**Product**
A robotic open-truss telescope with a 457 mm mirror. It is run remotely for asteroid and transient searches.

**Who needs it and why**
- Small observatories and survey groups that observe every clear night with nobody on site.
- They need wide fields, quick pointing and few visits.

**Volume and cost**
- Six a year.
- Build cost below €30,000, without camera and computer.

**Targets**
- Field of at least 1.4° × 0.9° on a 36 × 24 mm sensor; stars within 10 µm rms over all of it.
- Declination −30° to the pole, and five hours either side of the meridian without a break.
- Slews at 3°/s; drift under 2 arcsec in a 60 s exposure.
- Holds focus through a night that cools by 10 K.
- Everything that moves stays within 1.6 m of the point it turns about.
- Mass below 180 kg.

**Must fit**
- Site at latitude 33°, with ±0.4° of alignment in azimuth and altitude; concrete floor with M12 anchors.
- Camera: M54 × 0.75 thread, 1.4 kg, 126 mm across, 117 mm long, sensor 16 mm behind its face. A further 2 kg of instruments at that thread.
- 24 V DC for the mount, 12 V for the camera.

**Conditions and safety**
- Roll-off shed at 2,200 m; −15 to +35 °C, dew, frost and dust.
- Stays where it is when power fails.
- Emergency stop to ISO 13850, at the telescope and at the shed door.
- The mirror comes out for recoating without disturbing the camera end.

**Maker**
A small machine and fabrication shop with turning, milling, grinding, sheet work, welding, painting and bonding. Outside suppliers offer castings, gear cutting, printed parts, moulding, plating, heat treatment, composites, optics and electronics.

## Design

**A fast field, with the camera in the way**

A 1.4° field on 36 mm of sensor needs a focal length under 1,470 mm, so the 457 mm mirror must work faster than f/3.2. A folded system that fast needs a large secondary and one more mirror to keep aligned. I put the camera at prime focus instead. Its 126 mm body blocks (126/457)² = 7.6% of the light. A 1,500 mm hyperbolic mirror and a two-lens corrector give about 1,284 mm, or f/2.8.

The price is a 1.4 kg camera 1.2 m ahead of the declination axis, on a structure that must not change length. Steel truss tubes would shrink 1,062 × 12e-6 × 10 = 0.127 mm in a night, which the corrector turns into (1,284/1,500)² × 0.127 = 0.093 mm of defocus; at f/2.8 that blurs a star to 33 µm. Carbon-epoxy tubes, 14 × 1.5 mm and bought cut to length, nearly remove that. Eight of them run from four feet on the mirror box to four aluminium nodes, joined by four more tubes into a square. Eight 10 mm carbon rods, drawn tight by four M6 screws, hold the barrel in the middle.

The box and rear struts stay steel, because they are cheap to weld. Over some 450 mm they still move about 0.05 mm, so focus needs a motor. I move the corrector, not the camera, so the camera and its leads stay still. The lens cell slides ±4 mm on two PTFE rings 59 mm apart, pushed by a screw 63 mm off the axis. It would jam at a friction of 59/(2 × 63) = 0.47; PTFE has about 0.1. The spring presses with 12 to 32 N over the travel, always more than the 4 N the cell weighs, so the thread has no backlash. The geared motor gives 60 N.

**Crossing the meridian**

A German mount must swing over at the meridian, and it carries counterweights that eat into the 180 kg. A fork tracks straight through. Its arms stand 644 mm apart, around a box 550 mm across flats.

Cast arms would need patterns that six a year can't repay, so the cost aim settles it: four laser-cut and folded steel sheets, 2.5 and 3 mm, welded round ribs into a closed box. Welded arms don't line up well. Each tip therefore holds a self-aligning 2206 bearing in a seat bored after welding; the west trunnion locates and the east one floats.

About 110 kg hangs from the polar shaft. Taken at the crossing of the axes, it puts 110 × 9.81 × cos 33° = 905 N across the shaft, 747 mm above the upper bearing. The moment is 676 N m, and the 55 mm shaft with its 35 mm bore sees 50 MPa. With the bearings 415 mm apart, the upper 6011 carries 2.5 kN, about an eighth of its static rating.

The base is a welded triangle on three feet. The axes cross 190 mm north of the northern pair, so the tube takes load off the south foot, and two anchored brackets hold that end down. The south foot, 567 mm from the others, sets altitude; push screws in the brackets set azimuth.

**Driving smoothly without big gears**

A precise worm wheel 300 mm across, or a direct-drive motor, on each axis would take too much of the budget. A 20 mm hardened roller on a 305 mm aluminium disk has no teeth to cut, and both are plain turned, milled and ground work. With a bought 50:1 reducer the ratio is 305/20 × 50 = 762.5. A 400-step motor at 16 microsteps then moves the axis 0.27 arcsec at a time, and 3°/s asks 381 rpm of it.

Grip sets the torque. The coil spring pushes with about 1,320 N, 86 mm from the carrier's pivot; the roller sits at 130 mm and gets 870 N. At a friction of 0.2 under dew that holds 0.2 × 870 × 0.1525 = 26.5 N m, which I round down to 26, and at 0.3 dry 40 N m. The motor needs under 0.1 N m of the 0.8 it holds at 1 A, so the roller slips first and acts as the clutch in a collision.

The polar reducer is a worm, which turns the motor across the axis and fits beside the housing. Its 3 arcmin of backlash is 12 arcsec at the axis. I therefore read a scale on a 302 mm ring, 1.4 arcsec a count, and close the loop there. The fork is left slightly heavy in the east to keep the worm on one flank near the meridian. Declination hardly moves during an exposure, so it gets a planetary reducer and a shaft encoder of 200,000 counts.

**Glass that has to come out**

The 12.9 kg mirror has a conical back and sits on one central aluminium hub, which is simpler than a cell of rocking supports. Silicone bonds it over a ring of 4,500 mm², so its 127 N make 0.03 MPa on average. Three nylon screws reach into a groove in the glass without touching it, and catch the mirror if the bond fails. Hub and rear arms leave by the back on four collimation bolts, with the truss in place.

The mirror box is an octagon of 25 mm steel tube with screwed skins. A folded aluminium shroud inside keeps stray light off the mirror, and switch and focus leads run between shroud and skin.

**Leads, stops and building it**

The trunk lead passes through the polar shaft, and the leads for the tube through the hollow east trunnion. Camera leads hang from the lowest corner of the truss. Limit, tilt and collision switches form one normally closed loop. Stop buttons drop a relay that feeds all three drives and stays off until it is armed again. Rubber buffers lie beyond the travel limits; at 40 N m and 126 mm radius they take 320 N before the roller slips.

Base, fork and box are welded first, and their bearing and trunnion seats cut afterwards. The fork slides into its housing, the box hangs between the arms, and the trunnions are pushed out from inside. Truss, head and camera follow, then the mirror and the electrics. A pin through each drive bracket into its disk holds the axis while the tube is out of balance.

**Against the brief**

- Field: met in size, 1.61° × 1.07°, but the corners are dim. At the lens cell's 66 mm opening their beam is 45 mm across and lies 23 mm off the axis, so roughly 30% of it is cut. The front frame clears the central beam by 15 mm, but for the sensor's corners the beam shifts 24 mm, so the frame can cut a thin sliver there. The buyer must say if that is enough; if not, lenses and frame must grow.
- Stars: to be tested. I estimate 2 to 5.5 µm rms out to 18 mm; the sensor's corners, at 21.6 mm, and the mirror's sag on its hub must be worked out before the glass is ordered.
- Sky: met, −33° to +90° and six hours either way. One reed switch guards both ends of declination. With a south magnet alone, the tube would run 4° past the pole into its buffer and the roller would slip. The north magnet sits 94 mm behind the axis, where the box ends at 80, so the side plates have a tab for it. The controller stores the direction of the last move and backs off the other way.
- Slew and drift: to be tested. Declination reads only 6.5 arcsec a count, too coarse to correct 2; if it drifts, it needs a finer encoder.
- Focus: the range covers the cooling; holding it through a night is to be tested. The controller counts steps and has no position sensor.
- Swept radius: met, about 1.38 m over the camera's leads.
- Mass: about 155 kg estimated, to be weighed.
- Alignment: met, about half a degree in azimuth and at least 0.6° in altitude. Each bracket's sole has a 14 mm slot for an M12 anchor.
- Camera: met, with an M54 × 0.75 thread and the image 16 mm behind the camera's face. The further 2 kg: met by the sum, with the grip under dew still to be tested. In declination it asks 21 N m, and the tube's own 1.5 may add, of the 26. At the polar limit it asks 20, and the tube may add 1.5 × cos 33° = 1.3, together 21. The fork's own imbalance takes off from that, because the tube always points to the fork's upper side and the fork is heavy toward its underside: sheets, ribs and seat are some 28 kg, centred about 30 mm down, or 28 × 9.81 × 0.03 = 8 N m; hatches and trim discs add 2, and the declination drive, balance weight and electronics give back about 4. The studs behind the mirror take five more trim discs, some 5 N m, which is not enough to balance the 2 kg, so the rollers must hold the rest.
- Supplies: met, 24 V and 12 V.
- Climate: sealed main bearings and shaft seals serve it; grip under dew and frost is to be tested, and the disks need covers if it falls below 0.2. Dew heaters for the optics aren't in the model yet, and the electronics' ratings at −15 °C must be checked.
- Power failure: the tube's 1.5 N m and the fork's 6 are 0.002 and 0.008 N m at the motors, and the further 2 kg makes 0.03. The polar worm should hold that by its own friction. That declination stays isn't shown: its gearhead can be driven backward, so the motor must hold more than that without current, by its maker's figure, or get a brake; to be tested. With the camera off, the pins must be in.
- Emergency stop: provided at the telescope, not yet at the shed door; ISO 13850 is still to be assessed before release. The telescope has two buttons and the relay, but neither button can be reached from the shed door. A third is missing from the parts list and must be added: a stop station like the one on the base, to be screwed up beside the door, with 10 m of two-core lead to two poles of the 24 V socket. It is in series with the others, so the relay can't be armed until it is connected. The station's housing and the driver's cover are yellow, as ISO 13850 asks behind a red button.
- Mirror removal: met. The shroud is 489 mm across flats inside, the mirror 457, and the rear lip leaves with it. The pins go in first: without the mirror and its hub the tube is at least 12.9 × 9.81 × 0.3 = 38 N m out, and the roller holds 26.
- Cost: not costed; optics, encoders and shop hours must be priced before release. The folded fork, roller drives, steel box and bought reducers serve it.

design.py (build123d, millimetres) builds the pieces and their assembly, and ends with product, the parts list, where each made piece names the folder of its shop programs. Part 1 of 5:

FILE: design.py
"""Robotic prime-focus truss telescope: a 457 mm mirror in an equatorial fork with two roller drives."""

import math

from build123d import *


def sin(angle):
    return math.sin(math.radians(angle))


def cos(angle):
    return math.cos(math.radians(angle))


def tan(angle):
    return math.tan(math.radians(angle))


def asin(ratio):
    return math.degrees(math.asin(ratio))


def atan(rise, run):
    return math.degrees(math.atan2(rise, run))


# ---------------------------------------------------------------- axes (+x is south, +y east)
LATITUDE = 33
ALTITUDE = 30
AXIS_HEIGHT = 900
DECLINATION, SOUTH_LIMIT = ALTITUDE + LATITUDE - 90, -33
POLAR = Pos(0, 0, AXIS_HEIGHT) * Rot(0, LATITUDE - 90, 0)  # z to the pole, x to the fork's upper side
TUBE = Pos(0, 0, AXIS_HEIGHT) * Rot(0, 90 - ALTITUDE, 0)  # z to the sky, x to the tube's lower side

# ---------------------------------------------------------------- base
RAIL, RAIL_NARROW, RAIL_WALL, RAIL_R = 76, 51, 3, 5
RAIL_BOTTOM = 14
RAIL_MID, RAIL_TOP = RAIL_BOTTOM + RAIL / 2, RAIL_BOTTOM + RAIL
CROSS_X, CROSS_LENGTH = 190, 776
SIDE_X, SIDE_Y, SIDE_ANGLE = CROSS_X + RAIL / 2, 374, 26
NOSE_X, NOSE_WIDTH, NOSE_CAP = 785, 127, 12
NOSE_MID = NOSE_X + NOSE_WIDTH / 2
NOSE_HALF = SIDE_Y - (NOSE_MID - SIDE_X) * tan(SIDE_ANGLE) - NOSE_CAP / cos(SIDE_ANGLE)
SIDE_LENGTH = (NOSE_X - SIDE_X) / cos(SIDE_ANGLE)
FOOT_Y, FOOT_PAD, FOOT_THREAD, FOOT_STUD = 358, 5, 16, 50  # 6 mm down and 10 up; spanners reach stud and lock nut through the rail's open end
BUSH_D, BUSH_FLANGE, BUSH_TOP = 24, 3, 36
LUG, LUG_T, LUG_FOOT = (54, 70), 12, 28  # the foot that sets the latitude stands in the open, north of the nose rail
STRUT_Z, STRUT_ANGLE, STRUT_OFFSET, STRUT_SCREW = -781, 26, 22, (-10, 255)
POST_Z = -1143
SOCKET_X, SOCKET_PLATE, SOCKET_PITCH, SOCKET_D, SOCKET_THREAD, PLUG_GRIP, PLUG_LENGTH = 560, 6, 36, 16, 18, 8, 42
STATION_AT, STATION, STATION_SCREW, STATION_GLAND, RAIL_CLIPS = 455, (72, 66, 48), 26, 14, (380, 530)  # along the east rail
TRUNK_CLIP = 130  # down the post's east face
HOLD_W, HOLD_H, HOLD_REACH, HOLD_T, SOLE_T = 100, 120, 100, 5, 6
HOLD_GAP, HOLD_SLOT, PUSH_Y, PUSH_LENGTH = 8, (24, 19), 30, 30  # push screws on both sides set the azimuth, 6 arcmin a turn and half a degree each way
HOLD_SHIM, HOLD_WASHER = 50, (13, 35, 5)  # slotted shims then fill the gap, before the bolts are drawn tight
VENT = 5  # vents for welding closed tubes

# ---------------------------------------------------------------- polar axis, along z of POLAR
FORK_BACK = -625
HOUSING_D, HOUSING_BORE, HOUSING_TOP, HOUSING_END = 114, 84, -726, -1183
POLAR_BEARING = (55, 90, 18)  # 6011
SEAL_D, SEAL_W, SEAT_DEPTH = 70, 10, 30
SHAFT_D, SHAFT_HEAD, SHAFT_BORE, SHAFT_THREAD, SHAFT_END = POLAR_BEARING[0], 62, 35, 54, -1218
SHAFT_WAIST, HUB_SEAT, HUB_SHRINK = 54.5, 56, 0.08
UPPER_BEARING = HOUSING_TOP - SEAT_DEPTH
LOWER_BEARING = HOUSING_END + SEAT_DEPTH - POLAR_BEARING[2]
HUB_D, HUB_FLANGE, HUB_NECK, HUB_LENGTH, HUB_BOLT_R = 200, 12, 112, 32, 80
SEAT_T = 12
CODE_D, CODE_T = 302, 6
SCALE_T, SCALE_ARC = 0.3, 220  # the encoder's tape on the code ring's rim
COLLAR_D = 80

# ---------------------------------------------------------------- roller drive: z along the roller, x away from the disk
DISK_D, DISK_T, DISK_SCREW_R, DISK_HOLE_R, DISK_COUNTERBORE = 305, 25, 46, 126, 6.5
WINDOW_IN, WINDOW_OUT, WINDOW_R, SPOKE, SPOKES, DISK_WEB = 62, 107, 9, 14, 6, 5
ROLLER_D, ROLLER_STUB, ROLLER_END, ROLLER_FLAT = 20, 10, 50, 4
ROLLER_CROWN = 1500  # 540 MPa on the rim; a tilt of 3 mrad only moves the contact 4.5 mm along the tread
ROLLER_BEARING = (12, 28, 8)  # 6001
ROLLER_CENTRES = (DISK_D + ROLLER_D) / 2
CHEEK, CHEEK_GAP, HEAD_HALF, HEAD_IN, HEAD_OUT, ROLLER_ROOM = 23.5, 13.5, 24, -20, 26, 24
TAIL_IN, TAIL_OUT, TAIL_HALF, TAIL_END, SLOT_FLOOR = -8, 12, 13, 142, -6
PIVOT, PIVOT_D = (2, 130), 10  # near the tangent, so that driving hardly changes the roller's load
SPRING_Y, SPRING_SEAT = 44, 9
LOAD_SPRING = dict(wire=4.5, outer=23, active_coils=4, free_length=43, fitted_length=35)  # 870 N at the roller; its screw backs it off to nothing
CHANNEL_W, CHANNEL_H, CHANNEL_WALL, CHANNEL_WEB, CHANNEL_BACK, CHANNEL_FROM, CHANNEL_TO = 39, 80, 6, 12, 70, 28, 145
REDUCER_SCREW, REDUCER_RATIO = (17, 16), 50
WORM_AT, WORM_FLANGE, GEARHEAD_END = (-25, 43.5), -72, 107.5
NEMA, NEMA_HOLES, NEMA_PILOT, NEMA_SHAFT = 57, 47.14, 38.1, 6.35  # NEMA 23
MOTOR_FRONT, MOTOR_STACK, MOTOR_REAR = 12, 44, 20
DEC_DRIVE_ANGLE = 33
BRACKET_BOLTS, BRACKET_EDGE, BRACKET_SHIM, DRIVE_PAD_T = ((-22, 84), (-22, 158), (84, 135)), 13, 3, 10  # three shims set the roller parallel to its disk and in its plane
STOOL, STOOL_AT = 38, (20, 113.5)
# Places round a disk are a radius and an angle from its roller.
SENSOR_AT, SENSOR_H, SENSOR_GAP, SENSOR_SCREW = (174, 19), 15, 2.2, 9
POLAR_STOW, DEC_STOW, EAR_HALF, EAR_IN = 45, 78, 16, 110  # a stow pin drops into a hole of each disk, with the tube low on the meridian
STOW_PIN, STOW_STROKE, STOW_THREAD, STOW_BODY = 8, 8, (16, 1.5), 14
POLAR_STOP, SOUTH_STOP, NORTH_STOP = 100, -37, 94  # where the rubber buffers meet
STOP_PIN, BUFFER, POLAR_PIN_OUT = (10, 24), (18, 7), 12
STOP_ARM_ANGLE, STOP_ARM_HALF, STOP_ARM_T, STOP_ARM_SCREWS = 31, 15, 5, (196, 226)
POLAR_SWITCH, MAGNET_TURN, MAGNET, MAGNET_DEPTH = (138, 33), 98, (10, 3), 19  # a Hall switch, as it sits in the bracket's steel: it opens at 94 degrees of hour angle and stays open up to the stop

# ---------------------------------------------------------------- fork, in POLAR; its outline as (y, z)
FORK_T, TOP_T = 2.5, 3
TIP_Y, ARM_Y = 385, 322
ELBOW, INNER_ELBOW, CREASE_Y, THROAT = (465, -470), (ARM_Y, -395), 150, -472
BOSS_D, BOSS_FROM, BOSS_TO = 84, 320, 402
TOP_SLOPE, RAMP_LOW, RAMP_HIGH, FLANK_ANGLE = 2, 71, 108, 33
BOTTOM_X, BOTTOM_FOLD = -150, -458
BOTTOM_SLOPE = atan(-BOTTOM_X, -BOTTOM_FOLD) - asin(BOSS_D / 2 / math.hypot(BOTTOM_X, BOTTOM_FOLD))
TOP_END, BOTTOM_END, WALL_END = -14.5, -5, -22
RIB_Y, RIB_Z, RIB_HOLE, WELD_GAP = 125, -380, 60, 0.1
HATCH_AT, HATCH_HOLE, HATCH_D, HATCH_SCREW_R = ((-190, -530), (0, -542), (190, -530)), 100, 130, 58  # in the bottom, for laying the leads
WEIGHT, WEIGHT_AT = (60, 60, 260), (11, -370)  # offsets the drive on the east arm but for 2 N m, which keeps the worm on one flank
TRIM_D, TRIM_BORE, TRIM_T, TRIM_STUD, TRIM_COUNT = 90, 30, 6, 34, 2  # a disc is 1 N m behind the mirror and 0.4 on the west hatch
DEC_BEARING = (30, 62, 20)  # 2206, self-aligning, so that the welded arms need not lie in line
BOSS_LIP, BOSS_BORE, CIRCLIP_D, CIRCLIP_T, ENCODER_SCREW_R = 3, 62.6, 65, 2, 36.5  # groove to DIN 472
CABLE_PORT, PORT_D, GROMMET_D, GROMMET_BORE = (385, -345), 20, 9, 6.5

# ---------------------------------------------------------------- mirror box, in TUBE
BOX_FLAT, BOX_HALF, SKIN_T, BOX_HOLE = 275, 80, 1.5, 110
BAR, BAR_WALL, REAR_WALL, BAR_R = 25, 3, 1.5, 3
BAR_MID, BAR_Z = BOX_FLAT - SKIN_T - BAR / 2, BOX_HALF - BAR / 2
SKIN_SCREWS, SKIN_HOLE = (-88, -30, 30, 88), 4  # M3, in holes that take up the welded frame's scatter
SKIN_FACES = (-45, 0, 45, 135, 180, 225)
PAD_D, PAD_FROM, PAD_TO, PAD_RECESS, PAD_SCREW_R = 140, 260, 287, 268, 26.5
TRUNNION_PILOT, TRUNNION_FLANGE, TRUNNION_BORE, WEST_END, EAST_END = 40, 66, 18, 436, 464
TIP_BEARING, CIRCLIP_Z = BOSS_FROM + BOSS_LIP, BOSS_FROM + BOSS_LIP + DEC_BEARING[2]
NUT_D, NUT_FROM, NUT_END, CAP_D = 52, 400, 420, 45
REAR_SPREAD, REAR_TIP, CORNER_Z, CORNER_T, CORNER_W = 97, 13.3, -315, 17, 60
REAR_ANGLE = atan(REAR_SPREAD - REAR_TIP, -BOX_HALF - CORNER_Z)
REAR_LENGTH = (-BOX_HALF - CORNER_Z) / cos(REAR_ANGLE)
BACK_Z, BACK_T, BACK_R, BACK_HOLE, BACK_SCREW_R, BACK_TAB = -370, 8, 112, 124, 85, (150, 38)
ARM_FROM, ARM_TO = 97, 290
SHROUD_GAP = 2.5  # to the welded frame, filled with spacers once the shroud is in
SHROUD_FLAT, SHROUD_T, SHROUD_FRONT, SHROUD_BACK, LIP_FLAT = BAR_MID - BAR / 2 - SHROUD_GAP, 1.5, 74, -328, 205
LIP_SCREW, LIP_TAB, CLINCH_D = (-12, SHROUD_BACK + 10), (30, 18), 4.2
MIRROR_D, MIRROR_FACE, MIRROR_EDGE = 457, -265, 16
MIRROR_FOCAL = 1500  # the corrector shortens it to 1284, f/2.8, with the image on the sensor at mid travel
MIRROR_SAG = MIRROR_D ** 2 / (16 * MIRROR_FOCAL)
MIRROR_BOSS, MIRROR_SEAT, CUP_D, CUP_TOP, CUP_SCREW_Z = 150, -345, 190, -330, -337
SAFETY_GROOVE, SAFETY_GAP = 3, 0.5  # three nylon screws reach into a groove in the mirror's boss and stop short of the glass: they catch it if the bond lets go, and clamp nothing
SHIM_T, SHIM_COUNT = 2, 5  # none to ten shims move the mirror 10 mm either way, to suit its focal length and the truss as built

# ---------------------------------------------------------------- truss and head, in TUBE
TUBE_D, TUBE_WALL, ROD_D, GLUE = 14, 1.5, 10, 0.1
NODE_R, FRAME_Z, NODE_FROM, NODE_TO = 354, 1140, 1108, 1151
NODE_IN, NODE_OUT, NODE_FACE, NODE_WIDE, NODE_NOSE = 324, 368, 10, 31, 17
NODE_ENTRY, SOCKET_DEPTH, FRAME_DEPTH, WIRE_WAY = (348, 13), 16, 15, 6
SWITCH_R, SWITCH_SCREW = 334, 6  # two tapped holes in each node take the switch or a cable clip
FOOT_HALF, FOOT_H, FOOT_LIP, FOOT_DROP, FOOT_SPREAD = 39, 24, 5, 20, 18
VANE_Z, VANE_T, VANE_LENGTH, VANE_TOP, VANE_SCREW = 1130, 14, 90, 68, 38
ROD_IN, ROD_OUT, CLEVIS_FROM, CLEVIS_TO = (51, 28), (277, 6.5), 263, 300
BARREL_D, BARREL_BORE, BARREL_FROM, BARREL_TO, BARREL_FLAT = 97, 80, 1067, 1175, 48
BAFFLE_MOUTH, BAFFLE_NECK, BAFFLE_FROM, BAFFLE_THREAD, BAFFLE_WALL = 121, 88, 932, 82, 3
CELL_D, CELL_FROM, CELL_TO, CELL_LIP, CELL_THREAD, CELL_FLAT = BARREL_BORE - 0.5, 1080, 1167, 12, 72, 38.6
GUIDE_Z, GUIDE_W, GUIDE_GROOVE, GUIDE_PLAY = (1099, 1158), 4, 77, 0.04  # the cell runs on two PTFE rings: friction 0.1, and it would take 0.47 to jam
LENS_D, LENS_CLEAR, LENS_EDGE, LENS_GAP, RING_T = 70, 66, 8, 3, 6
FRONT_LENS, REAR_LENS = (110, 89), (370, -445)  # flint and crown: stars of 2 to 5.5 um rms from 420 to 700 nm, out to 18 mm; a radius is positive where its centre lies toward the camera
LENS_Z = CELL_FROM + CELL_LIP
RING_Z = LENS_Z + 2 * LENS_EDGE + LENS_GAP
FOCUS_ANGLE, FOCUS_R, FOCUS_TRAVEL, FOCUS_PITCH = -40, 63, 4, 0.8
FOCUS_NUT_Z, FOCUS_NUT_D, FOCUS_ARM, FOCUS_ARM_TOP, FOCUS_ARM_SCREW = 1086, 8, (22, 10), 69, 7
MOUNT_Z, MOUNT_T, MOUNT_FLAT, MOUNT_TOP, MOUNT_HALF, MOUNT_SCREW, FOCUS_MOTOR_SCREW = 1108, 8, 45, 76, 17, 13, 8.5
FOCUS_SPRING = dict(wire=1, outer=9, active_coils=7, free_length=26, fitted_length=MOUNT_Z - FOCUS_NUT_Z - FOCUS_ARM[1] / 2)
ADAPTER_STEP, CAMERA_Z, ADAPTER_SCREW_R, CAMERA_THREAD = 1190, 1197, 44, 54  # M54 x 0.75 camera thread
SHUTTER_D, SHUTTER_T, CAMERA_W, CAMERA_LENGTH = 126, 28, 94, 117
SENSOR_DEPTH = 16

# ---------------------------------------------------------------- electrics on the east arm
CASE_AT, CASE, CASE_T = (385, -252), (112, 66, 34), 1.5
BOARD, BOARD_HOLES, BOARD_T, BOARD_POST, COVER_POST = (104, 60), (64, 52), 1.6, 6, 25
BOARD_Z = CASE_T + BOARD_POST
LID_Z = BOARD_Z + BOARD_T + COVER_POST
BOARD_PLUGS = {"J1": (-47.5, -5.5), "J2": (-47.5, -22), "J4": (-47.5, 17), "J6": (-40, 3), "J10": (-40, 13.25), "J3": (47.5, -17), "J5": (47.5, 17), "J7": (47.5, 0), "J9": (-4, -11)}
PLUG_PITCH, STOP_PLUG_PITCH, STOP_PLUG_H = 2.5, 2, 8  # upright JST XH, and a JST PH for the stop button, which fits no other socket
CASE_PORTS, PORT_HEIGHT, STOP_AT = {-1: (-21, -7, 7, 21), 1: (-17, 0, 17)}, 22, (12, -12)
FOCUSER_AT, FOCUSER_TURN, FOCUSER, FOCUSER_SCREW = (395, -462), 70, (132, 60, 26), 56
LIMIT_R, LIMIT_LEAD, LIMIT_D, LIMIT_LENGTH, LIMIT_BUSH = 95, 7, 8, 38, (16, 12)  # the reed switch is screwed in until its magnets open it just past the south and north limits, without touching
LIMIT_TURNS, LIMIT_TAB = (90 + SOUTH_LIMIT - LIMIT_LEAD, 180 + LIMIT_LEAD), (20, 22)  # where the magnets lie about the declination axis; the north one needs a tab behind the box
ELBOW_CLIP, TIP_CLIP, CLIP_TAB = (432, -397), (380, -95), 2
CLIP_BORES = {"Elbow clip": 9.5, "Tip clip": 6.5, "Node clip": 11, "Drive clip": 9.5, "Rail clip": 12, "Trunk clip": 6}

EDGE_BREAK = 0.3  # on the cut edges of pieces that are too large to tumble: milled on the disks, and brushed by hand on tube and on sheet, before it is folded
PRESS = 0.02  # interference of bearing rings and pins
PITCH = {3: 0.5, 4: 0.7, 5: 0.8, 6: 1, 8: 1.25, 10: 1.5, 12: 1.75, 16: 2}
CLEAR = {3: 3.4, 4: 4.5, 5: 5.5, 6: 6.6, 8: 9, 10: 11, 12: 13.5}
COUNTERBORE = {3: 6, 5: 10, 6: 11}
BASE = (Align.CENTER, Align.CENTER, Align.MIN)
X, Y, Z = Vector(1, 0, 0), Vector(0, 1, 0), Vector(0, 0, 1)


# ================================================================ features that many pieces share
def at(origin, z=Z, x=None):
    """A place from its origin and axes."""
    return Location(Plane(Vector(origin), x_dir=x, z_dir=Vector(z)))


def point(place, *xyz):
    return (place * Pos(*xyz)).position


def way(place, direction):
    return point(place, Vector(direction)) - place.position


def turns(count, start=0):
    return [Rot(0, 0, start + 360 * k / count) for k in range(count)]


def bolt_circle(radius, count, start=0, z=0):
    return [point(turn, radius, 0, z) for turn in turns(count, start)]


def hole(start, along, d, depth, **more):
    """A row of a hole table: a drilled hole, with its full diameter to that depth."""
    return dict(at=Vector(start), along=Vector(along).normalized(), d=d, depth=depth, **more)


def reamed(start, along, d, depth):
    return hole(start, along, round(d - 0.2, 1), depth + 2, ream=d)


def tapped(start, along, size, length, pitch=None):
    pitch = pitch or PITCH[size]
    return hole(start, along, round(size - pitch, 1), length + 3 * pitch, tap=size, tap_depth=length, pitch=pitch)


def tapped_through(start, along, size, wall, pitch=None):
    return tapped(start, along, size, wall + 2.5 * (pitch or PITCH[size]), pitch)


def drill(holes):
    """Cuts the holes of a table, each with the drill's point; threads stand at their major diameter."""
    for h in holes:
        r = h.get("ream", h["d"]) / 2
        mouth = [(h["tap"] / 2, -4), (h["tap"] / 2, h["tap_depth"]), (r, h["tap_depth"])] if "tap" in h else [(r, -4)]
        section = Plane.XZ * Face(Wire.make_polygon([(0, -4), *mouth, (r, h["depth"]), (0, h["depth"] + r / tan(59))]))
        add(at(h["at"], h["along"]) * Solid.revolve(section, 360, Axis.Z), mode=Mode.SUBTRACT)


def chamfered(profile):
    """The (radius, z) corners of a turned profile given as (diameter, z) or (diameter, z, chamfer)."""
    spots, corners = [Vector(p[0] / 2, p[1]) for p in profile], []
    for k, (p, spot) in enumerate(zip(profile, spots)):
        neighbours = (spots[k - 1], spots[(k + 1) % len(spots)])
        corners += [spot + (other - spot).normalized() * p[2] for other in neighbours] if len(p) > 2 else [spot]
    return [(c.X, c.Y) for c in corners]


def half_section(profile):
    with BuildSketch(Plane.XZ) as sketch:
        add(Face(Wire.make_polygon(chamfered(profile))))
    return sketch.sketch


def ring_profile(bore, outside, start, end, chamfer=0.5):
    return [(bore, start, chamfer), (outside, start, chamfer), (outside, end, chamfer), (bore, end, chamfer)]


def box_section(w, h, wall, r):
    with BuildSketch() as sketch:
        RectangleRounded(w, h, r)
        if r > wall:
            RectangleRounded(w - 2 * wall, h - 2 * wall, r - wall, mode=Mode.SUBTRACT)
        else:
            Rectangle(w - 2 * wall, h - 2 * wall, mode=Mode.SUBTRACT)
    return sketch.sketch


def sawn(section, start, end, start_cut=(0, 0), end_cut=(0, 0)):
    """A length of section along z between two saw cuts, each a mitre along x and a bevel along y."""
    extrude(Pos(0, 0, start - 100) * section, amount=end - start + 200, dir=Z)
    for z, (mitre, bevel), keep in ((start, start_cut, Keep.TOP), (end, end_cut, Keep.BOTTOM)):
        split(bisect_by=Plane((0, 0, z), z_dir=(-tan(mitre), -tan(bevel), 1)), keep=keep)


def break_edges(edges, size):
    """The size is 0 on a blank as the laser leaves it."""
    if size:
        chamfer(edges, size)


def folded(panels, thickness, inward, radius=None, edge_break=0):
    """Sheet metal from the flat faces of its skin. Faces that share an edge are joined by a bend;
    the first one is thickened toward inward, and the others follow it. edge_break: the chamfer on all free edges."""
    radius = radius or thickness
    panels = [[Vector(p) for p in panel] for panel in panels]

    def normal(panel):
        return sum((a.cross(b) for a, b in zip(panel, panel[1:] + panel[:1])), Vector()).normalized()

    def find(panel, corner):
        return next((k for k, p in enumerate(panel) if (p - corner).length < 1e-6), None)

    if normal(panels[0]).dot(Vector(inward)) < 0:
        panels[0].reverse()
    flats, bends = [list(panels[0])], []
    for k, child in enumerate(panels[1:], 1):
        j, a, b = next((j, a, b) for j, p in enumerate(panels[:k]) for a, b in zip(p, p[1:] + p[:1]) if None not in (find(child, a), find(child, b)))
        if find(child, b) == (find(child, a) + 1) % len(child):
            child.reverse()
        flats.append(list(child))
        n, m, edge = normal(panels[j]), normal(child), (b - a).normalized()
        angle, side = n.get_angle(m), math.copysign(1, edge.cross(m).dot(n))
        skin = radius + thickness * (side > 0)
        back, on = (v * skin * tan(angle / 2) for v in (n.cross(edge), edge.cross(m)))
        for corner in (a, b):
            flats[j][find(panels[j], corner)] += back
            flats[k][find(child, corner)] += on
        end = Face(Wire.make_polygon([a + back, b + back, b + back + n * thickness, a + back + n * thickness]))
        bends.append(Solid.revolve(end, angle, Axis(a + back + n * skin * side, n.cross(m))))
    plates = [Solid.extrude(Face(Wire.make_polygon(flat)), normal(panel) * thickness) for flat, panel in zip(flats, panels)]
    if edge_break:
        plates = [plate.chamfer(edge_break, None, [e for e in plate.edges() if abs(e.length - thickness) > 1e-6 and all(bend.distance_to(e @ 0.5) > 0.01 for bend in bends)]) for plate in plates]
    add(plates[0].fuse(*plates[1:], *bends, tol=1e-4))


def octagon_panels(flat, faces, start, end, short=0.0):
    """Neighbouring faces of an eight-sided prism about z; the two outer edges stop short of their corners."""
    half = flat * tan(22.5)
    spans = [(-half + short * (a == faces[0]), half - short * (a == faces[-1])) for a in faces]
    return [[point(Rot(0, 0, a), flat, y, z) for y, z in ((y0, start), (y1, start), (y1, end), (y0, end))] for a, (y0, y1) in zip(faces, spans)]


# ================================================================ base
RAIL_SECTION = (RAIL, RAIL, RAIL_WALL, RAIL_R)
NARROW_SECTION = (RAIL_NARROW, RAIL, RAIL_WALL, RAIL_R)
NOSE_SECTION = (NOSE_WIDTH, RAIL, RAIL_WALL, RAIL_R)
CROSS_RAIL_HOLES = [hole((0, RAIL / 2, z), -Y, BUSH_D + 0.2, 6) for z in (-FOOT_Y, FOOT_Y)]
SIDE_RAIL_HOLES = [hole((-RAIL_NARROW / 2, 0, SIDE_LENGTH / 2), X, VENT, 6)]
SIDE_RAIL_HOLES += [tapped_through((0, RAIL / 2, z), -Y, 3, RAIL_WALL) for z in (*RAIL_CLIPS, STATION_AT - STATION_SCREW, STATION_AT + STATION_SCREW)]  # on the west rail they lie below, and drain it
NOSE_HOLES = [hole((0, RAIL / 2, 0), -Y, VENT, 6)]


def make_cross_rail():
    with BuildPart() as rail:
        sawn(box_section(*RAIL_SECTION), -CROSS_LENGTH / 2, CROSS_LENGTH / 2)
        break_edges([edge for end in rail.faces().filter_by(Axis.Z) for edge in end.edges()], EDGE_BREAK)
        drill(CROSS_RAIL_HOLES)
    return rail.part


def make_side_rail():
    with BuildPart() as rail:
        sawn(box_section(*NARROW_SECTION), 0, SIDE_LENGTH, (-SIDE_ANGLE, 0), (-SIDE_ANGLE, 0))
        drill(SIDE_RAIL_HOLES)
    return rail.part


def make_nose_rail():
    with BuildPart() as rail:
        sawn(box_section(*NOSE_SECTION), -NOSE_HALF, NOSE_HALF, (SIDE_ANGLE, 0), (-SIDE_ANGLE, 0))
        drill(NOSE_HOLES)
    return rail.part


NOSE_CAP_HOLES = [tapped_through((0, 0, NOSE_CAP), -Z, 12, NOSE_CAP)]


def make_nose_cap():
    with BuildPart() as cap:
        with BuildSketch():
            RectangleRounded(NOSE_WIDTH / cos(SIDE_ANGLE) - 2, RAIL, RAIL_R)
        extrude(amount=NOSE_CAP)
        drill(NOSE_CAP_HOLES)
    return cap.part


def make_nose_lug():
    with BuildPart() as lug:
        with BuildSketch():
            with Locations((LUG_FOOT - LUG[0] / 2, 0)):
                RectangleRounded(*LUG, 3)
            Circle(BUSH_D / 2 + 0.1, mode=Mode.SUBTRACT)
        extrude(amount=LUG_T)
    return lug.part


BUSH_FROM = RAIL_BOTTOM - BUSH_FLANGE
FOOT_BUSH = [(FOOT_THREAD, BUSH_FROM), (44, BUSH_FROM, 0.5), (44, RAIL_BOTTOM, 0.5), (BUSH_D - 0.8, RAIL_BOTTOM), (BUSH_D - 0.8, BUSH_TOP, 0.5), (FOOT_THREAD, BUSH_TOP)]


def make_foot_bush():
    with BuildPart() as bush:
        revolve(half_section(FOOT_BUSH), Axis.Z)
    return bush.part


def leg_length(z, lean=0, offset=0):
    """From the polar axis down to the rails, square to the axis."""
    return ((AXIS_HEIGHT + z * sin(LATITUDE) - RAIL_TOP) / cos(LATITUDE) + offset * sin(lean)) / cos(lean)


STRUT_LENGTH, POST_LENGTH = leg_length(STRUT_Z, STRUT_ANGLE, STRUT_OFFSET), leg_length(POST_Z)
STRUT_BEVEL = atan(tan(LATITUDE), cos(STRUT_ANGLE))
POST_HOLES = [hole((RAIL / 2, 0, 100), -X, VENT, 6), tapped_through((-RAIL / 2, 0, TRUNK_CLIP), X, 3, RAIL_WALL)]


def strut_holes(side):
    """The vent in the south face, which a screw shuts after painting."""
    return [tapped_through((STRUT_SCREW[0], side * RAIL / 2, STRUT_SCREW[1]), -Y * side, 5, RAIL_WALL)]


def saddle(offset):
    with Locations(Pos(-offset, 0, 0) * Rot(90, 0, 0)):
        Cylinder(HOUSING_D / 2, 2 * RAIL, mode=Mode.SUBTRACT)


def make_strut(side):
    """side: -1 west, 1 east. z runs down the strut from the polar axis, x outward."""
    with BuildPart() as strut:
        sawn(box_section(*NARROW_SECTION), 0, STRUT_LENGTH, end_cut=(STRUT_ANGLE, -side * STRUT_BEVEL))
        saddle(STRUT_OFFSET)
        drill(strut_holes(side))
    return strut.part


def make_west_strut():
    return make_strut(-1)


def make_east_strut():
    return make_strut(1)


def make_post():
    with BuildPart() as post:
        sawn(box_section(*RAIL_SECTION), 0, POST_LENGTH, end_cut=(0, LATITUDE))
        saddle(0)
        drill(POST_HOLES)
    return post.part


SOCKET_HALF = SIDE_Y - (RAIL_NARROW + WELD_GAP) / cos(SIDE_ANGLE) - (SOCKET_X + SOCKET_PLATE - SIDE_X) * tan(SIDE_ANGLE)
SOCKET_SPOTS = [(k - 1.5) * SOCKET_PITCH for k in range(4)]
SOCKET_HOLES = [tapped_through((x, 0, SOCKET_PLATE), -Z, SOCKET_D, SOCKET_PLATE, 1) for x in SOCKET_SPOTS]
SOCKET_HOLES += [tapped_through((SOCKET_HALF - 25, 0, SOCKET_PLATE), -Z, 5, SOCKET_PLATE)]  # earth screw


def make_socket_plate(edge_break=EDGE_BREAK):
    with BuildPart() as plate:
        with BuildSketch():
            RectangleRounded(2 * SOCKET_HALF, RAIL - 16, 2)
        extrude(amount=SOCKET_PLATE)
        break_edges(plate.edges().filter_by(Plane.XY), edge_break)
        drill(SOCKET_HOLES)
    return plate.part


HOLD_SLOT_Z = RAIL_MID - SOLE_T
HOLD_DOWN_HOLES = [tapped_through((HOLD_T, y, HOLD_SLOT_Z), -X, 6, HOLD_T) for y in (-PUSH_Y, PUSH_Y)]


def make_hold_down():
    """An upright with two gussets; its slot leaves the nose free while latitude and azimuth are set."""
    half = HOLD_W / 2
    with BuildPart() as bracket:
        upright = [(0, -half, 0), (0, half, 0), (0, half, HOLD_H), (0, -half, HOLD_H)]
        gussets = [[(0, y, 0), (HOLD_REACH, y, 0), (HOLD_REACH, y, 12), (34, y, HOLD_H), (0, y, HOLD_H)] for y in (-half, half)]
        folded([upright, *gussets], HOLD_T, X)
        with BuildSketch(Plane.YZ):
            with Locations((0, HOLD_SLOT_Z)):
                SlotCenterToCenter(*HOLD_SLOT, rotation=90)
        extrude(amount=HOLD_T, mode=Mode.SUBTRACT)
        drill(HOLD_DOWN_HOLES)
    return bracket.part


def make_hold_down_sole():
    with BuildPart() as sole:
        with BuildSketch():
            with Locations((HOLD_REACH / 2 + 4, 0)):
                RectangleRounded(HOLD_REACH + 8, HOLD_W + 14, 4)
            with Locations((HOLD_REACH - 30, 0)):
                SlotCenterToCenter(40, 14, rotation=90, mode=Mode.SUBTRACT)  # M12 floor anchor
        extrude(amount=SOLE_T)
    return sole.part


# ================================================================ polar axis
HOUSING_SEAT = POLAR_BEARING[1] - PRESS


def housing_profile(stock=0.0):
    """stock: what is left on each side of the seats until after welding."""
    seat, top, end = HOUSING_SEAT - 2 * stock, HOUSING_TOP - SEAT_DEPTH, HOUSING_END + SEAT_DEPTH
    return [(seat, HOUSING_END, 1 + stock), (HOUSING_D, HOUSING_END, 1), (HOUSING_D, HOUSING_TOP, 1), (seat, HOUSING_TOP, 1 + stock), (seat, top), (HOUSING_BORE, top), (HOUSING_BORE, end), (seat, end)]


def make_polar_housing():
    with BuildPart() as housing:
        revolve(half_section(housing_profile()), Axis.Z)
    return housing.part


HUB_END, LOWER_SEAT_END = FORK_BACK - HUB_LENGTH, HOUSING_END + SEAT_DEPTH + 2


def shaft_profile(stock=0.0):
    """stock: what the grinder takes off each diameter."""
    seat, hub = SHAFT_D + stock, HUB_SEAT + stock
    return [(SHAFT_BORE, SHAFT_END, 1), (SHAFT_THREAD, SHAFT_END, 1.2), (SHAFT_THREAD, LOWER_BEARING + 4), (seat, LOWER_BEARING + 6), (seat, LOWER_SEAT_END), (SHAFT_WAIST, LOWER_SEAT_END + 2),
            (SHAFT_WAIST, UPPER_BEARING - 4), (seat, UPPER_BEARING - 2), (seat, HUB_END), (hub, HUB_END + 2), (hub, FORK_BACK),
            (SHAFT_HEAD, FORK_BACK), (SHAFT_HEAD, FORK_BACK + SEAT_T, 1), (SHAFT_BORE, FORK_BACK + SEAT_T, 1)]


# A turned thread is (male, diameter, pitch, from, to).
SHAFT_SCREWED, COLLAR_SCREWED = (True, SHAFT_THREAD, 1.5, SHAFT_END, LOWER_BEARING + 1), (False, SHAFT_THREAD, 1.5, SHAFT_END, LOWER_BEARING)


def make_polar_shaft():
    with BuildPart() as shaft:
        revolve(half_section(shaft_profile()), Axis.Z)
    return shaft.part


def hub_profile(stock=0.0):
    bore = HUB_SEAT - HUB_SHRINK - stock
    return [(bore, HUB_END, 1), (HUB_NECK, HUB_END, 1), (HUB_NECK, FORK_BACK - HUB_FLANGE), (HUB_D, FORK_BACK - HUB_FLANGE, 1), (HUB_D, FORK_BACK, 1), (bore, FORK_BACK, 1)]


HUB_BOLTS = bolt_circle(HUB_BOLT_R, SPOKES, 180 / SPOKES)
POLAR_HUB_HOLES = [hole(p + Z * (FORK_BACK - HUB_FLANGE), Z, CLEAR[12], HUB_FLANGE + 2) for p in HUB_BOLTS]
POLAR_HUB_HOLES += [tapped(p, Z, 6, 14) for p in bolt_circle(DISK_SCREW_R, SPOKES, z=HUB_END)]


def make_polar_hub():
    with BuildPart() as hub:
        revolve(half_section(hub_profile()), Axis.Z)
        drill(POLAR_HUB_HOLES)
    return hub.part


CODE_BORE, CODE_CHAMFER, CODE_Z = HUB_NECK + 0.06, 0.3, FORK_BACK - HUB_FLANGE - CODE_T


def make_code_ring():
    """The hub's neck centres it; its rim carries the scale of the polar encoder."""
    with BuildPart() as ring:
        revolve(half_section(ring_profile(CODE_BORE, CODE_D, 0, CODE_T, CODE_CHAMFER)), Axis.Z)
        with Locations(*HUB_BOLTS):
            Hole(CLEAR[12] / 2)
    return ring.part


CONE_TOP, CONE_END, INNER_RING_D = HUB_END - DISK_T, UPPER_BEARING + POLAR_BEARING[2], 65
POLAR_CONE = [(SHAFT_D + 0.1, CONE_END, 0.5), (INNER_RING_D, CONE_END), (SEAL_D, CONE_END + 1.5), (SEAL_D, HOUSING_TOP + 4), (HUB_NECK, CONE_TOP - 4), (HUB_NECK, CONE_TOP, 0.5), (SHAFT_D + 0.1, CONE_TOP, 0.5)]


def make_polar_cone():
    with BuildPart() as cone:
        revolve(half_section(POLAR_CONE), Axis.Z)
    return cone.part


POLAR_COLLAR = [(SHAFT_THREAD, SHAFT_END), (COLLAR_D, SHAFT_END, 1.5), (COLLAR_D, HOUSING_END - 3, 0.5), (SEAL_D, HOUSING_END - 3), (SEAL_D, LOWER_BEARING - 1.5), (INNER_RING_D, LOWER_BEARING), (SHAFT_THREAD, LOWER_BEARING)]
COLLAR_SCREW_Z = (SHAFT_END + HOUSING_END) / 2 - 1
POLAR_COLLAR_HOLES = [tapped_through((-COLLAR_D / 2, 0, COLLAR_SCREW_Z), X, 6, (COLLAR_D - SHAFT_THREAD) / 2)]
POLAR_COLLAR_HOLES += [hole((0, side * COLLAR_D / 2, COLLAR_SCREW_Z), -Y * side, 6, 5) for side in (-1, 1)]  # for the hook spanner


def make_polar_collar():
    with BuildPart() as collar:
        revolve(half_section(POLAR_COLLAR), Axis.Z)
        drill(POLAR_COLLAR_HOLES)
    return collar.part


# ================================================================ roller drive, the same on both axes
DISK_BORE, DISK_CHAMFER = SHAFT_D + 0.04, 0.8
DISK_SCREWS = bolt_circle(DISK_SCREW_R, SPOKES)
POLAR_ROLLER, DEC_ROLLER = 180, DECLINATION - DEC_DRIVE_ANGLE  # where each roller lies, in its disk's own frame
POLAR_STOW_HOLES, DEC_STOW_HOLES = bolt_circle(DISK_HOLE_R, 4, POLAR_ROLLER + POLAR_STOW), bolt_circle(DISK_HOLE_R, 4, DEC_ROLLER + DEC_STOW)
ARM_TOUCH, EAR_TOUCH = (asin((half + BUFFER[0] / 2) / DISK_HOLE_R) for half in (STOP_ARM_HALF, EAR_HALF))

# Stop pins and magnets sit in the side of each disk that faces the fork.
POLAR_PINS = [point(Rot(0, 0, POLAR_ROLLER + STOP_ARM_ANGLE + side * (ARM_TOUCH + POLAR_STOP)), DISK_HOLE_R, 0, 0) for side in (-1, 1)]
POLAR_MAGNETS = [point(Rot(0, 0, POLAR_ROLLER + POLAR_SWITCH[1] + side * MAGNET_TURN), POLAR_SWITCH[0], 0, 0) for side in (-1, 1)]
DEC_PINS = [point(Rot(0, 0, DEC_ROLLER + DEC_STOW + side * EAR_TOUCH + stop - DECLINATION), DISK_HOLE_R, 0, DISK_T) for side, stop in ((-1, SOUTH_STOP), (1, NORTH_STOP))]
POLAR_DISK_HOLES = [reamed(p, Z, STOP_PIN[0] - PRESS, STOP_PIN[1] - POLAR_PIN_OUT) for p in POLAR_PINS] + [hole(p, Z, MAGNET[0] + GLUE, MAGNET_DEPTH) for p in POLAR_MAGNETS]
DEC_DISK_HOLES = [reamed(p, -Z, STOP_PIN[0] - PRESS, STOP_PIN[1] - BUFFER[1]) for p in DEC_PINS]


def round_disk(radius, angle, z=0):
    """A place in the drive's frame, with x pointing away from the disk's axis."""
    return Pos(-ROLLER_CENTRES, 0, z) * Rot(0, 0, angle) * Pos(radius, 0, 0)


def disk_window():
    with BuildSketch() as window:
        Circle(WINDOW_OUT)
        Circle(WINDOW_IN, mode=Mode.SUBTRACT)
        apex, half = SPOKE / 2 / sin(180 / SPOKES), 180 / SPOKES
        Polygon((apex, 0), (apex + DISK_D, -DISK_D * tan(half)), (apex + DISK_D, DISK_D * tan(half)), align=None, mode=Mode.INTERSECT)
        fillet(window.vertices(), WINDOW_R)
    return window.sketch


def make_drive_disk(web, stow_holes, holes):
    """web: the floor that is left in the six windows."""
    with BuildPart() as disk:
        revolve(half_section(ring_profile(DISK_BORE, DISK_D, 0, DISK_T, DISK_CHAMFER)), Axis.Z)
        for turn in turns(SPOKES, 180 / SPOKES):
            extrude(turn * Pos(0, 0, web) * disk_window(), amount=DISK_T, dir=Z, mode=Mode.SUBTRACT)
            break_edges([edge for edge in disk.edges(Select.LAST) if round((edge @ 0.5).Z) in (0, DISK_T)], EDGE_BREAK)
        with Locations(*[p + Z * DISK_T for p in DISK_SCREWS]):
            CounterBoreHole(CLEAR[6] / 2, COUNTERBORE[6] / 2, DISK_COUNTERBORE)
        break_edges(disk.edges(Select.LAST).group_by(Axis.Z)[-1], EDGE_BREAK)
        with Locations(*stow_holes):
            Hole(CLEAR[STOW_PIN] / 2)
        break_edges(disk.edges(Select.LAST).filter_by(GeomType.CIRCLE), EDGE_BREAK)
        drill(holes)
    return disk.part


def make_polar_disk():
    return make_drive_disk(0, POLAR_STOW_HOLES, POLAR_DISK_HOLES)


def make_declination_disk():
    return make_drive_disk(DISK_WEB, DEC_STOW_HOLES, DEC_DISK_HOLES)


BEARING_END = CHEEK - 1.5  # between a lip of the carrier and the reducer's pilot
BEARING_FACE, ROLLER_JOURNAL, ROLLER_PLAY, ROLLER_FLAT_FROM = BEARING_END - ROLLER_BEARING[2], ROLLER_BEARING[0] + 0.01, 0.04, CHEEK + 3


def tread_radius(z):
    return ROLLER_D / 2 - z * z / (2 * ROLLER_CROWN)


def roller_profile(stock=0.0):
    """stock: what the grinder takes off each diameter."""
    journal, tread, stub = ROLLER_JOURNAL + stock, ROLLER_D + stock if stock else 2 * tread_radius(TAIL_HALF), ROLLER_STUB - ROLLER_PLAY + stock
    return [(0, -BEARING_END), (journal, -BEARING_END, 0.5), (journal, -BEARING_FACE), (16, -BEARING_FACE), (tread, -TAIL_HALF), (tread, TAIL_HALF),
            (16, BEARING_FACE), (journal, BEARING_FACE), (journal, BEARING_END, 0.5), (stub, BEARING_END), (stub, ROLLER_END, 0.5), (0, ROLLER_END)]


def make_roller():
    corners = chamfered(roller_profile())
    back, front = [p for p in corners if p[1] < 0], [p for p in corners if p[1] > 0]
    with BuildPart() as roller:
        with BuildSketch(Plane.XZ):
            with BuildLine():
                Polyline(*front, *back)
                ThreePointArc(back[-1], (tread_radius(0), 0), front[0])
            make_face()
        revolve(axis=Axis.Z)
        with Locations((ROLLER_FLAT, 0, ROLLER_FLAT_FROM)):
            Box(ROLLER_D, ROLLER_D, ROLLER_END, align=(Align.MIN, Align.CENTER, Align.MIN), mode=Mode.SUBTRACT)
    return roller.part


def carrier_outline():
    with BuildSketch() as outline:
        Polygon((HEAD_IN, -HEAD_HALF), (HEAD_OUT, -HEAD_HALF), (HEAD_OUT, HEAD_HALF), (TAIL_OUT, HEAD_HALF), (TAIL_OUT, TAIL_END), (TAIL_IN, TAIL_END), (TAIL_IN, HEAD_HALF), (HEAD_IN, HEAD_HALF), align=None)
        fillet(outline.vertices(), 5.5)
    return outline.sketch


REDUCER_SCREWS = [(REDUCER_SCREW[0], side * REDUCER_SCREW[1]) for side in (-1, 1)]
ROLLER_SEAT, REDUCER_SINK, PIVOT_BORE, SPRING_POCKET = ROLLER_BEARING[1] - PRESS, 6, PIVOT_D + 0.04, LOAD_SPRING["outer"] + 0.5


def make_carrier():
    with BuildPart() as carrier:
        extrude(carrier_outline(), amount=CHEEK, both=True)
        with Locations(*[(0, HEAD_HALF + TAIL_END / 2, side * (TAIL_HALF + CHEEK / 2)) for side in (-1, 1)]):
            Box(4 * HEAD_OUT, TAIL_END, CHEEK, mode=Mode.SUBTRACT)
        with Locations((SLOT_FLOOR, 0, 0)):
            Box(20, 2 * TAIL_END + 2, 2 * CHEEK_GAP, align=(Align.MAX, Align.CENTER, Align.CENTER), mode=Mode.SUBTRACT)
        Hole(ROLLER_ROOM / 2)
        seat = [(0, -BEARING_END), (ROLLER_SEAT, -BEARING_END), (ROLLER_SEAT, CHEEK - 0.5), (ROLLER_SEAT + 1, CHEEK), (0, CHEEK)]
        revolve(half_section(seat), Axis.Z, mode=Mode.SUBTRACT)
        with Locations(*[at((x, y, -CHEEK), -Z) for x, y in REDUCER_SCREWS]):
            CounterBoreHole(CLEAR[5] / 2, COUNTERBORE[5] / 2, REDUCER_SINK)
        with Locations(PIVOT):
            Hole(PIVOT_BORE / 2)
        with Locations(at((SPRING_SEAT, SPRING_Y, 0), X)):
            Cylinder(SPRING_POCKET / 2, 10, align=BASE, mode=Mode.SUBTRACT)
    return carrier.part


# The bracket is welded from a foot, a web and a cheek, in the drive's frame, and bolted to a pad.
SENSOR_PLACE = round_disk(*SENSOR_AT, -CHANNEL_W / 2) * Rot(180, 0, 0)
SENSOR_SCREWS = [point(SENSOR_PLACE, 0, y, 0) for y in (-SENSOR_SCREW, SENSOR_SCREW)]
STOP_ARM_SPOTS = [round_disk(r, STOP_ARM_ANGLE).position for r in STOP_ARM_SCREWS]
PIVOT_HOLE = reamed((*PIVOT, CHANNEL_WALL), -Z, PIVOT_D - PRESS, CHANNEL_WALL)
CHEEK_HOLES = [PIVOT_HOLE] + [tapped_through((p.X, p.Y, CHANNEL_WALL), -Z, size, CHANNEL_WALL) for size, spots in ((3, SENSOR_SCREWS), (6, STOP_ARM_SPOTS)) for p in spots]
POLAR_FOOT_HOLES, DEC_FOOT_HOLES = ([PIVOT_HOLE, tapped_through(round_disk(DISK_HOLE_R, stow, CHANNEL_WALL).position, -Z, STOW_THREAD[0], CHANNEL_WALL, STOW_THREAD[1])] for stow in (POLAR_STOW, DEC_STOW))
POLAR_FOOT_HOLES += [tapped_through(round_disk(*POLAR_SWITCH, CHANNEL_WALL).position, -Z, LIMIT_D, CHANNEL_WALL)]
WEB_SECTION = (CHANNEL_W - 2 * CHANNEL_WALL, CHANNEL_WEB)
WEB_HOLES = [tapped_through((0, -CHANNEL_WEB / 2, SPRING_Y), Y, 10, CHANNEL_WEB)]


def make_bracket_cheek():
    with BuildPart() as cheek:
        with BuildSketch():
            with Locations((CHANNEL_BACK - CHANNEL_H / 2, (CHANNEL_FROM + CHANNEL_TO) / 2)):
                RectangleRounded(CHANNEL_H, CHANNEL_TO - CHANNEL_FROM, 3)
        extrude(amount=CHANNEL_WALL)
        drill(CHEEK_HOLES)
    return cheek.part


def make_bracket_foot(stow, bay, holes):
    """Its ear reaches over the disk and takes the stow pin. bay: the corners of an edge that keeps clear of the buffers."""
    (near_x, near_y), (_, far_y), (back_x, back_y) = BRACKET_BOLTS
    inner, edge = CHANNEL_BACK - CHANNEL_H, BRACKET_EDGE
    body = [(inner, near_y - 2 * edge), (inner, CHANNEL_FROM), (CHANNEL_BACK, CHANNEL_FROM), (CHANNEL_BACK, back_y - 2 * edge), (back_x + edge, back_y - edge), (back_x + edge, back_y + edge), (near_x - edge, far_y + edge)]
    ear = [tuple(point(round_disk(r, stow), 0, y, 0))[:2] for r, y in ((ROLLER_CENTRES, EAR_HALF), (EAR_IN, EAR_HALF), (EAR_IN, -EAR_HALF))]
    with BuildPart() as foot:
        with BuildSketch() as outline:
            Polygon(*body, *ear, *bay, align=None)
            fillet(outline.vertices(), 4)
            with Locations(*BRACKET_BOLTS):
                Circle(CLEAR[8] / 2, mode=Mode.SUBTRACT)
        extrude(amount=CHANNEL_WALL)
        drill(holes)
    return foot.part


def make_polar_bracket_foot():
    return make_bracket_foot(POLAR_STOW, [], POLAR_FOOT_HOLES)


def make_declination_bracket_foot():
    """Both edges of its ear are the axis's end stops."""
    (x, y), root = BRACKET_BOLTS[0], point(round_disk(DISK_HOLE_R + BUFFER[0], DEC_STOW), 0, -EAR_HALF, 0)
    return make_bracket_foot(DEC_STOW, [(root.X, root.Y), (x - BRACKET_EDGE, y + 2 * BRACKET_EDGE), (x - BRACKET_EDGE, y - BRACKET_EDGE)], DEC_FOOT_HOLES)


DRIVE_PAD_HOLES = [tapped_through(spot, Z, 8, DRIVE_PAD_T) for spot in BRACKET_BOLTS]


def make_drive_pad():
    with BuildPart() as pad:
        with BuildSketch():
            Polygon(*BRACKET_BOLTS[::-1], align=None)
            offset(amount=BRACKET_EDGE - 1)
        extrude(amount=DRIVE_PAD_T)
        drill(DRIVE_PAD_HOLES)
    return pad.part


def make_stop_arm():
    """It reaches between code ring and disk, where the polar buffers meet it; x is the radius."""
    end = STOP_ARM_SCREWS[1] + 11
    with BuildPart() as arm:
        with BuildSketch():
            with Locations(((EAR_IN + end) / 2, 0)):
                RectangleRounded(end - EAR_IN, 2 * STOP_ARM_HALF, 4)
            with Locations(*[(r, 0) for r in STOP_ARM_SCREWS]):
                Circle(CLEAR[6] / 2, mode=Mode.SUBTRACT)
        extrude(amount=STOP_ARM_T)
    return arm.part


def make_bracket_web():
    with BuildPart() as web:
        with BuildSketch(Plane.XY.offset(CHANNEL_FROM)):
            Rectangle(*WEB_SECTION)
        extrude(amount=CHANNEL_TO - CHANNEL_FROM)
        drill(WEB_HOLES)
    return web.part


POLAR_DISK_MID = HUB_END - DISK_T / 2
SHIM_END = CHANNEL_W / 2 + BRACKET_SHIM
STOOL_LENGTH = POLAR_DISK_MID - SHIM_END - DRIVE_PAD_T - STRUT_Z - RAIL / 2
STOOL_SECTION = (STOOL, STOOL, RAIL_WALL, RAIL_R)
STOOL_HOLES = [hole((STOOL / 2, 0, STOOL_LENGTH / 2), -X, VENT, 6)]

def make_drive_stool():
    with BuildPart() as stool:
        sawn(box_section(*STOOL_SECTION), 0, STOOL_LENGTH)
        drill(STOOL_HOLES)
    return stool.part


SEAT_FLANGE = 4
SPRING_CAP = [(0, -6), (13.5, -6, 1), (13.5, 0), (LOAD_SPRING["outer"], 0), (LOAD_SPRING["outer"], SEAT_FLANGE + 1, 0.5), (10.5, SEAT_FLANGE + 1), (10.5, SEAT_FLANGE), (0, SEAT_FLANGE)]


def make_spring_cap():
    with BuildPart() as cap:
        revolve(half_section(SPRING_CAP), Axis.Z)
    return cap.part


def make_spring(wire, outer, fitted_length, **_):
    with BuildPart() as spring:
        with BuildSketch():
            Circle(outer / 2)
            Circle(outer / 2 - wire, mode=Mode.SUBTRACT)
        extrude(amount=fitted_length)
    return spring.part


def make_load_spring():
    return make_spring(**LOAD_SPRING)


def make_focus_spring():
    return make_spring(**FOCUS_SPRING)


# ================================================================ fork: a welded box of four folded sheets
CREASE, INNER_CREASE = (CREASE_Y, FORK_BACK), (CREASE_Y, THROAT)
ARM_SPLAY = atan(ELBOW[0] - TIP_Y, -ELBOW[1])
RAMP_SLOPE = atan(RAMP_HIGH - RAMP_LOW, THROAT - FORK_BACK)


def outer_y(z):
    return TIP_Y - z * tan(ARM_SPLAY)


def deck_x(y, z):
    return BOSS_D / 2 / cos(TOP_SLOPE) - z * tan(TOP_SLOPE)


def ramp_x(y, z):
    return RAMP_LOW + (THROAT - z) * tan(RAMP_SLOPE)


def flank_x(y, z):
    return ramp_x(y, z) - (abs(y) - CREASE_Y) * tan(FLANK_ANGLE)


def bottom_x(y, z):
    return BOTTOM_X + max(z - BOTTOM_FOLD, 0) * tan(BOTTOM_SLOPE)


def between(a, b, share):
    return tuple(u + (v - u) * share for u, v in zip(a, b))


def flank_foot(crease, elbow, drop=0.0):
    """Where the ramp's flank comes down to the deck, on the line from a crease to an elbow. drop: how much deeper the flank's underside lies than the deck's."""
    high, low = (flank_x(*p) - drop - deck_x(*p) for p in (crease, elbow))
    return between(crease, elbow, high / (high - low))


BACK_FOOT, THROAT_FOOT = flank_foot(CREASE, ELBOW), flank_foot(INNER_CREASE, INNER_ELBOW)
FLANK_DROP = 0.6


def roof_x(*spots):
    """The lowest place of the top sheet's underside over these spots."""
    deck, ramp = TOP_T / cos(TOP_SLOPE), TOP_T / cos(RAMP_SLOPE)
    flank = TOP_T * math.sqrt(1 + tan(RAMP_SLOPE) ** 2 + tan(FLANK_ANGLE) ** 2)
    return min(max(deck_x(*p) - deck, min(ramp_x(*p) - ramp, flank_x(*p) - flank)) for p in spots) - WELD_GAP


def floor_x(*spots):
    return max(bottom_x(*p) for p in spots) + FORK_T / cos(BOTTOM_SLOPE) + WELD_GAP


def on_deck(y, z, turn=0):
    """A place on the fork's top: z out of it, x toward the tips."""
    return at((deck_x(y, z), y, z), (1, 0, tan(TOP_SLOPE)), (-tan(TOP_SLOPE), 0, 1)) * Rot(0, 0, turn)


DRIVER_PLACE, FOCUSER_PLACE, PORT_PLACE = on_deck(*CASE_AT), on_deck(*FOCUSER_AT, -FOCUSER_TURN), on_deck(*CABLE_PORT)
BOARD_SCREWS = [(sx * BOARD_HOLES[0] / 2, sy * BOARD_HOLES[1] / 2) for sx in (-1, 1) for sy in (-1, 1)]
DECK_DOWN = way(DRIVER_PLACE, -Z)
DECK_CLIPS = [on_deck(*ELBOW_CLIP, -90), on_deck(*TIP_CLIP, 180)]
DECK_SCREWS = [point(DRIVER_PLACE, x, y, 0) for x, y in BOARD_SCREWS] + [point(FOCUSER_PLACE, x, 0, 0) for x in (-FOCUSER_SCREW, FOCUSER_SCREW)] + [clip.position for clip in DECK_CLIPS]
FORK_TOP_HOLES = [tapped_through(spot, DECK_DOWN, 3, TOP_T) for spot in DECK_SCREWS]


def make_fork_top(edge_break=EDGE_BREAK):
    deck = [(ARM_Y, TOP_END), (outer_y(TOP_END), TOP_END), ELBOW, BACK_FOOT, THROAT_FOOT, INNER_ELBOW]
    flank = [BACK_FOOT, CREASE, INNER_CREASE, THROAT_FOOT]
    ramp = [CREASE, (-CREASE_Y, FORK_BACK), (-CREASE_Y, THROAT), INNER_CREASE]
    faces = [(ramp_x, ramp, 1)] + [(height, outline, side) for side in (1, -1) for height, outline in ((flank_x, flank), (deck_x, deck))]
    with BuildPart() as top:
        folded([[(height(y, z), side * y, z) for y, z in outline] for height, outline, side in faces], TOP_T, -X, edge_break=edge_break)
        with Locations(PORT_PLACE):
            Hole(PORT_D / 2, 2 * TOP_T)
        drill(FORK_TOP_HOLES)
    return top.part


OUTER_FOLD = (outer_y(BOTTOM_FOLD), BOTTOM_FOLD)
INNER_FOLD = between(INNER_CREASE, INNER_ELBOW, (BOTTOM_FOLD - THROAT) / (INNER_ELBOW[1] - THROAT))


HATCH_PLACES = [at((BOTTOM_X, y, z), -X, Y) for y, z in HATCH_AT]  # west, middle, east
HATCH_SCREWS, TRIM_STUDS = bolt_circle(HATCH_SCREW_R, 4, 45), bolt_circle(TRIM_STUD, 2)
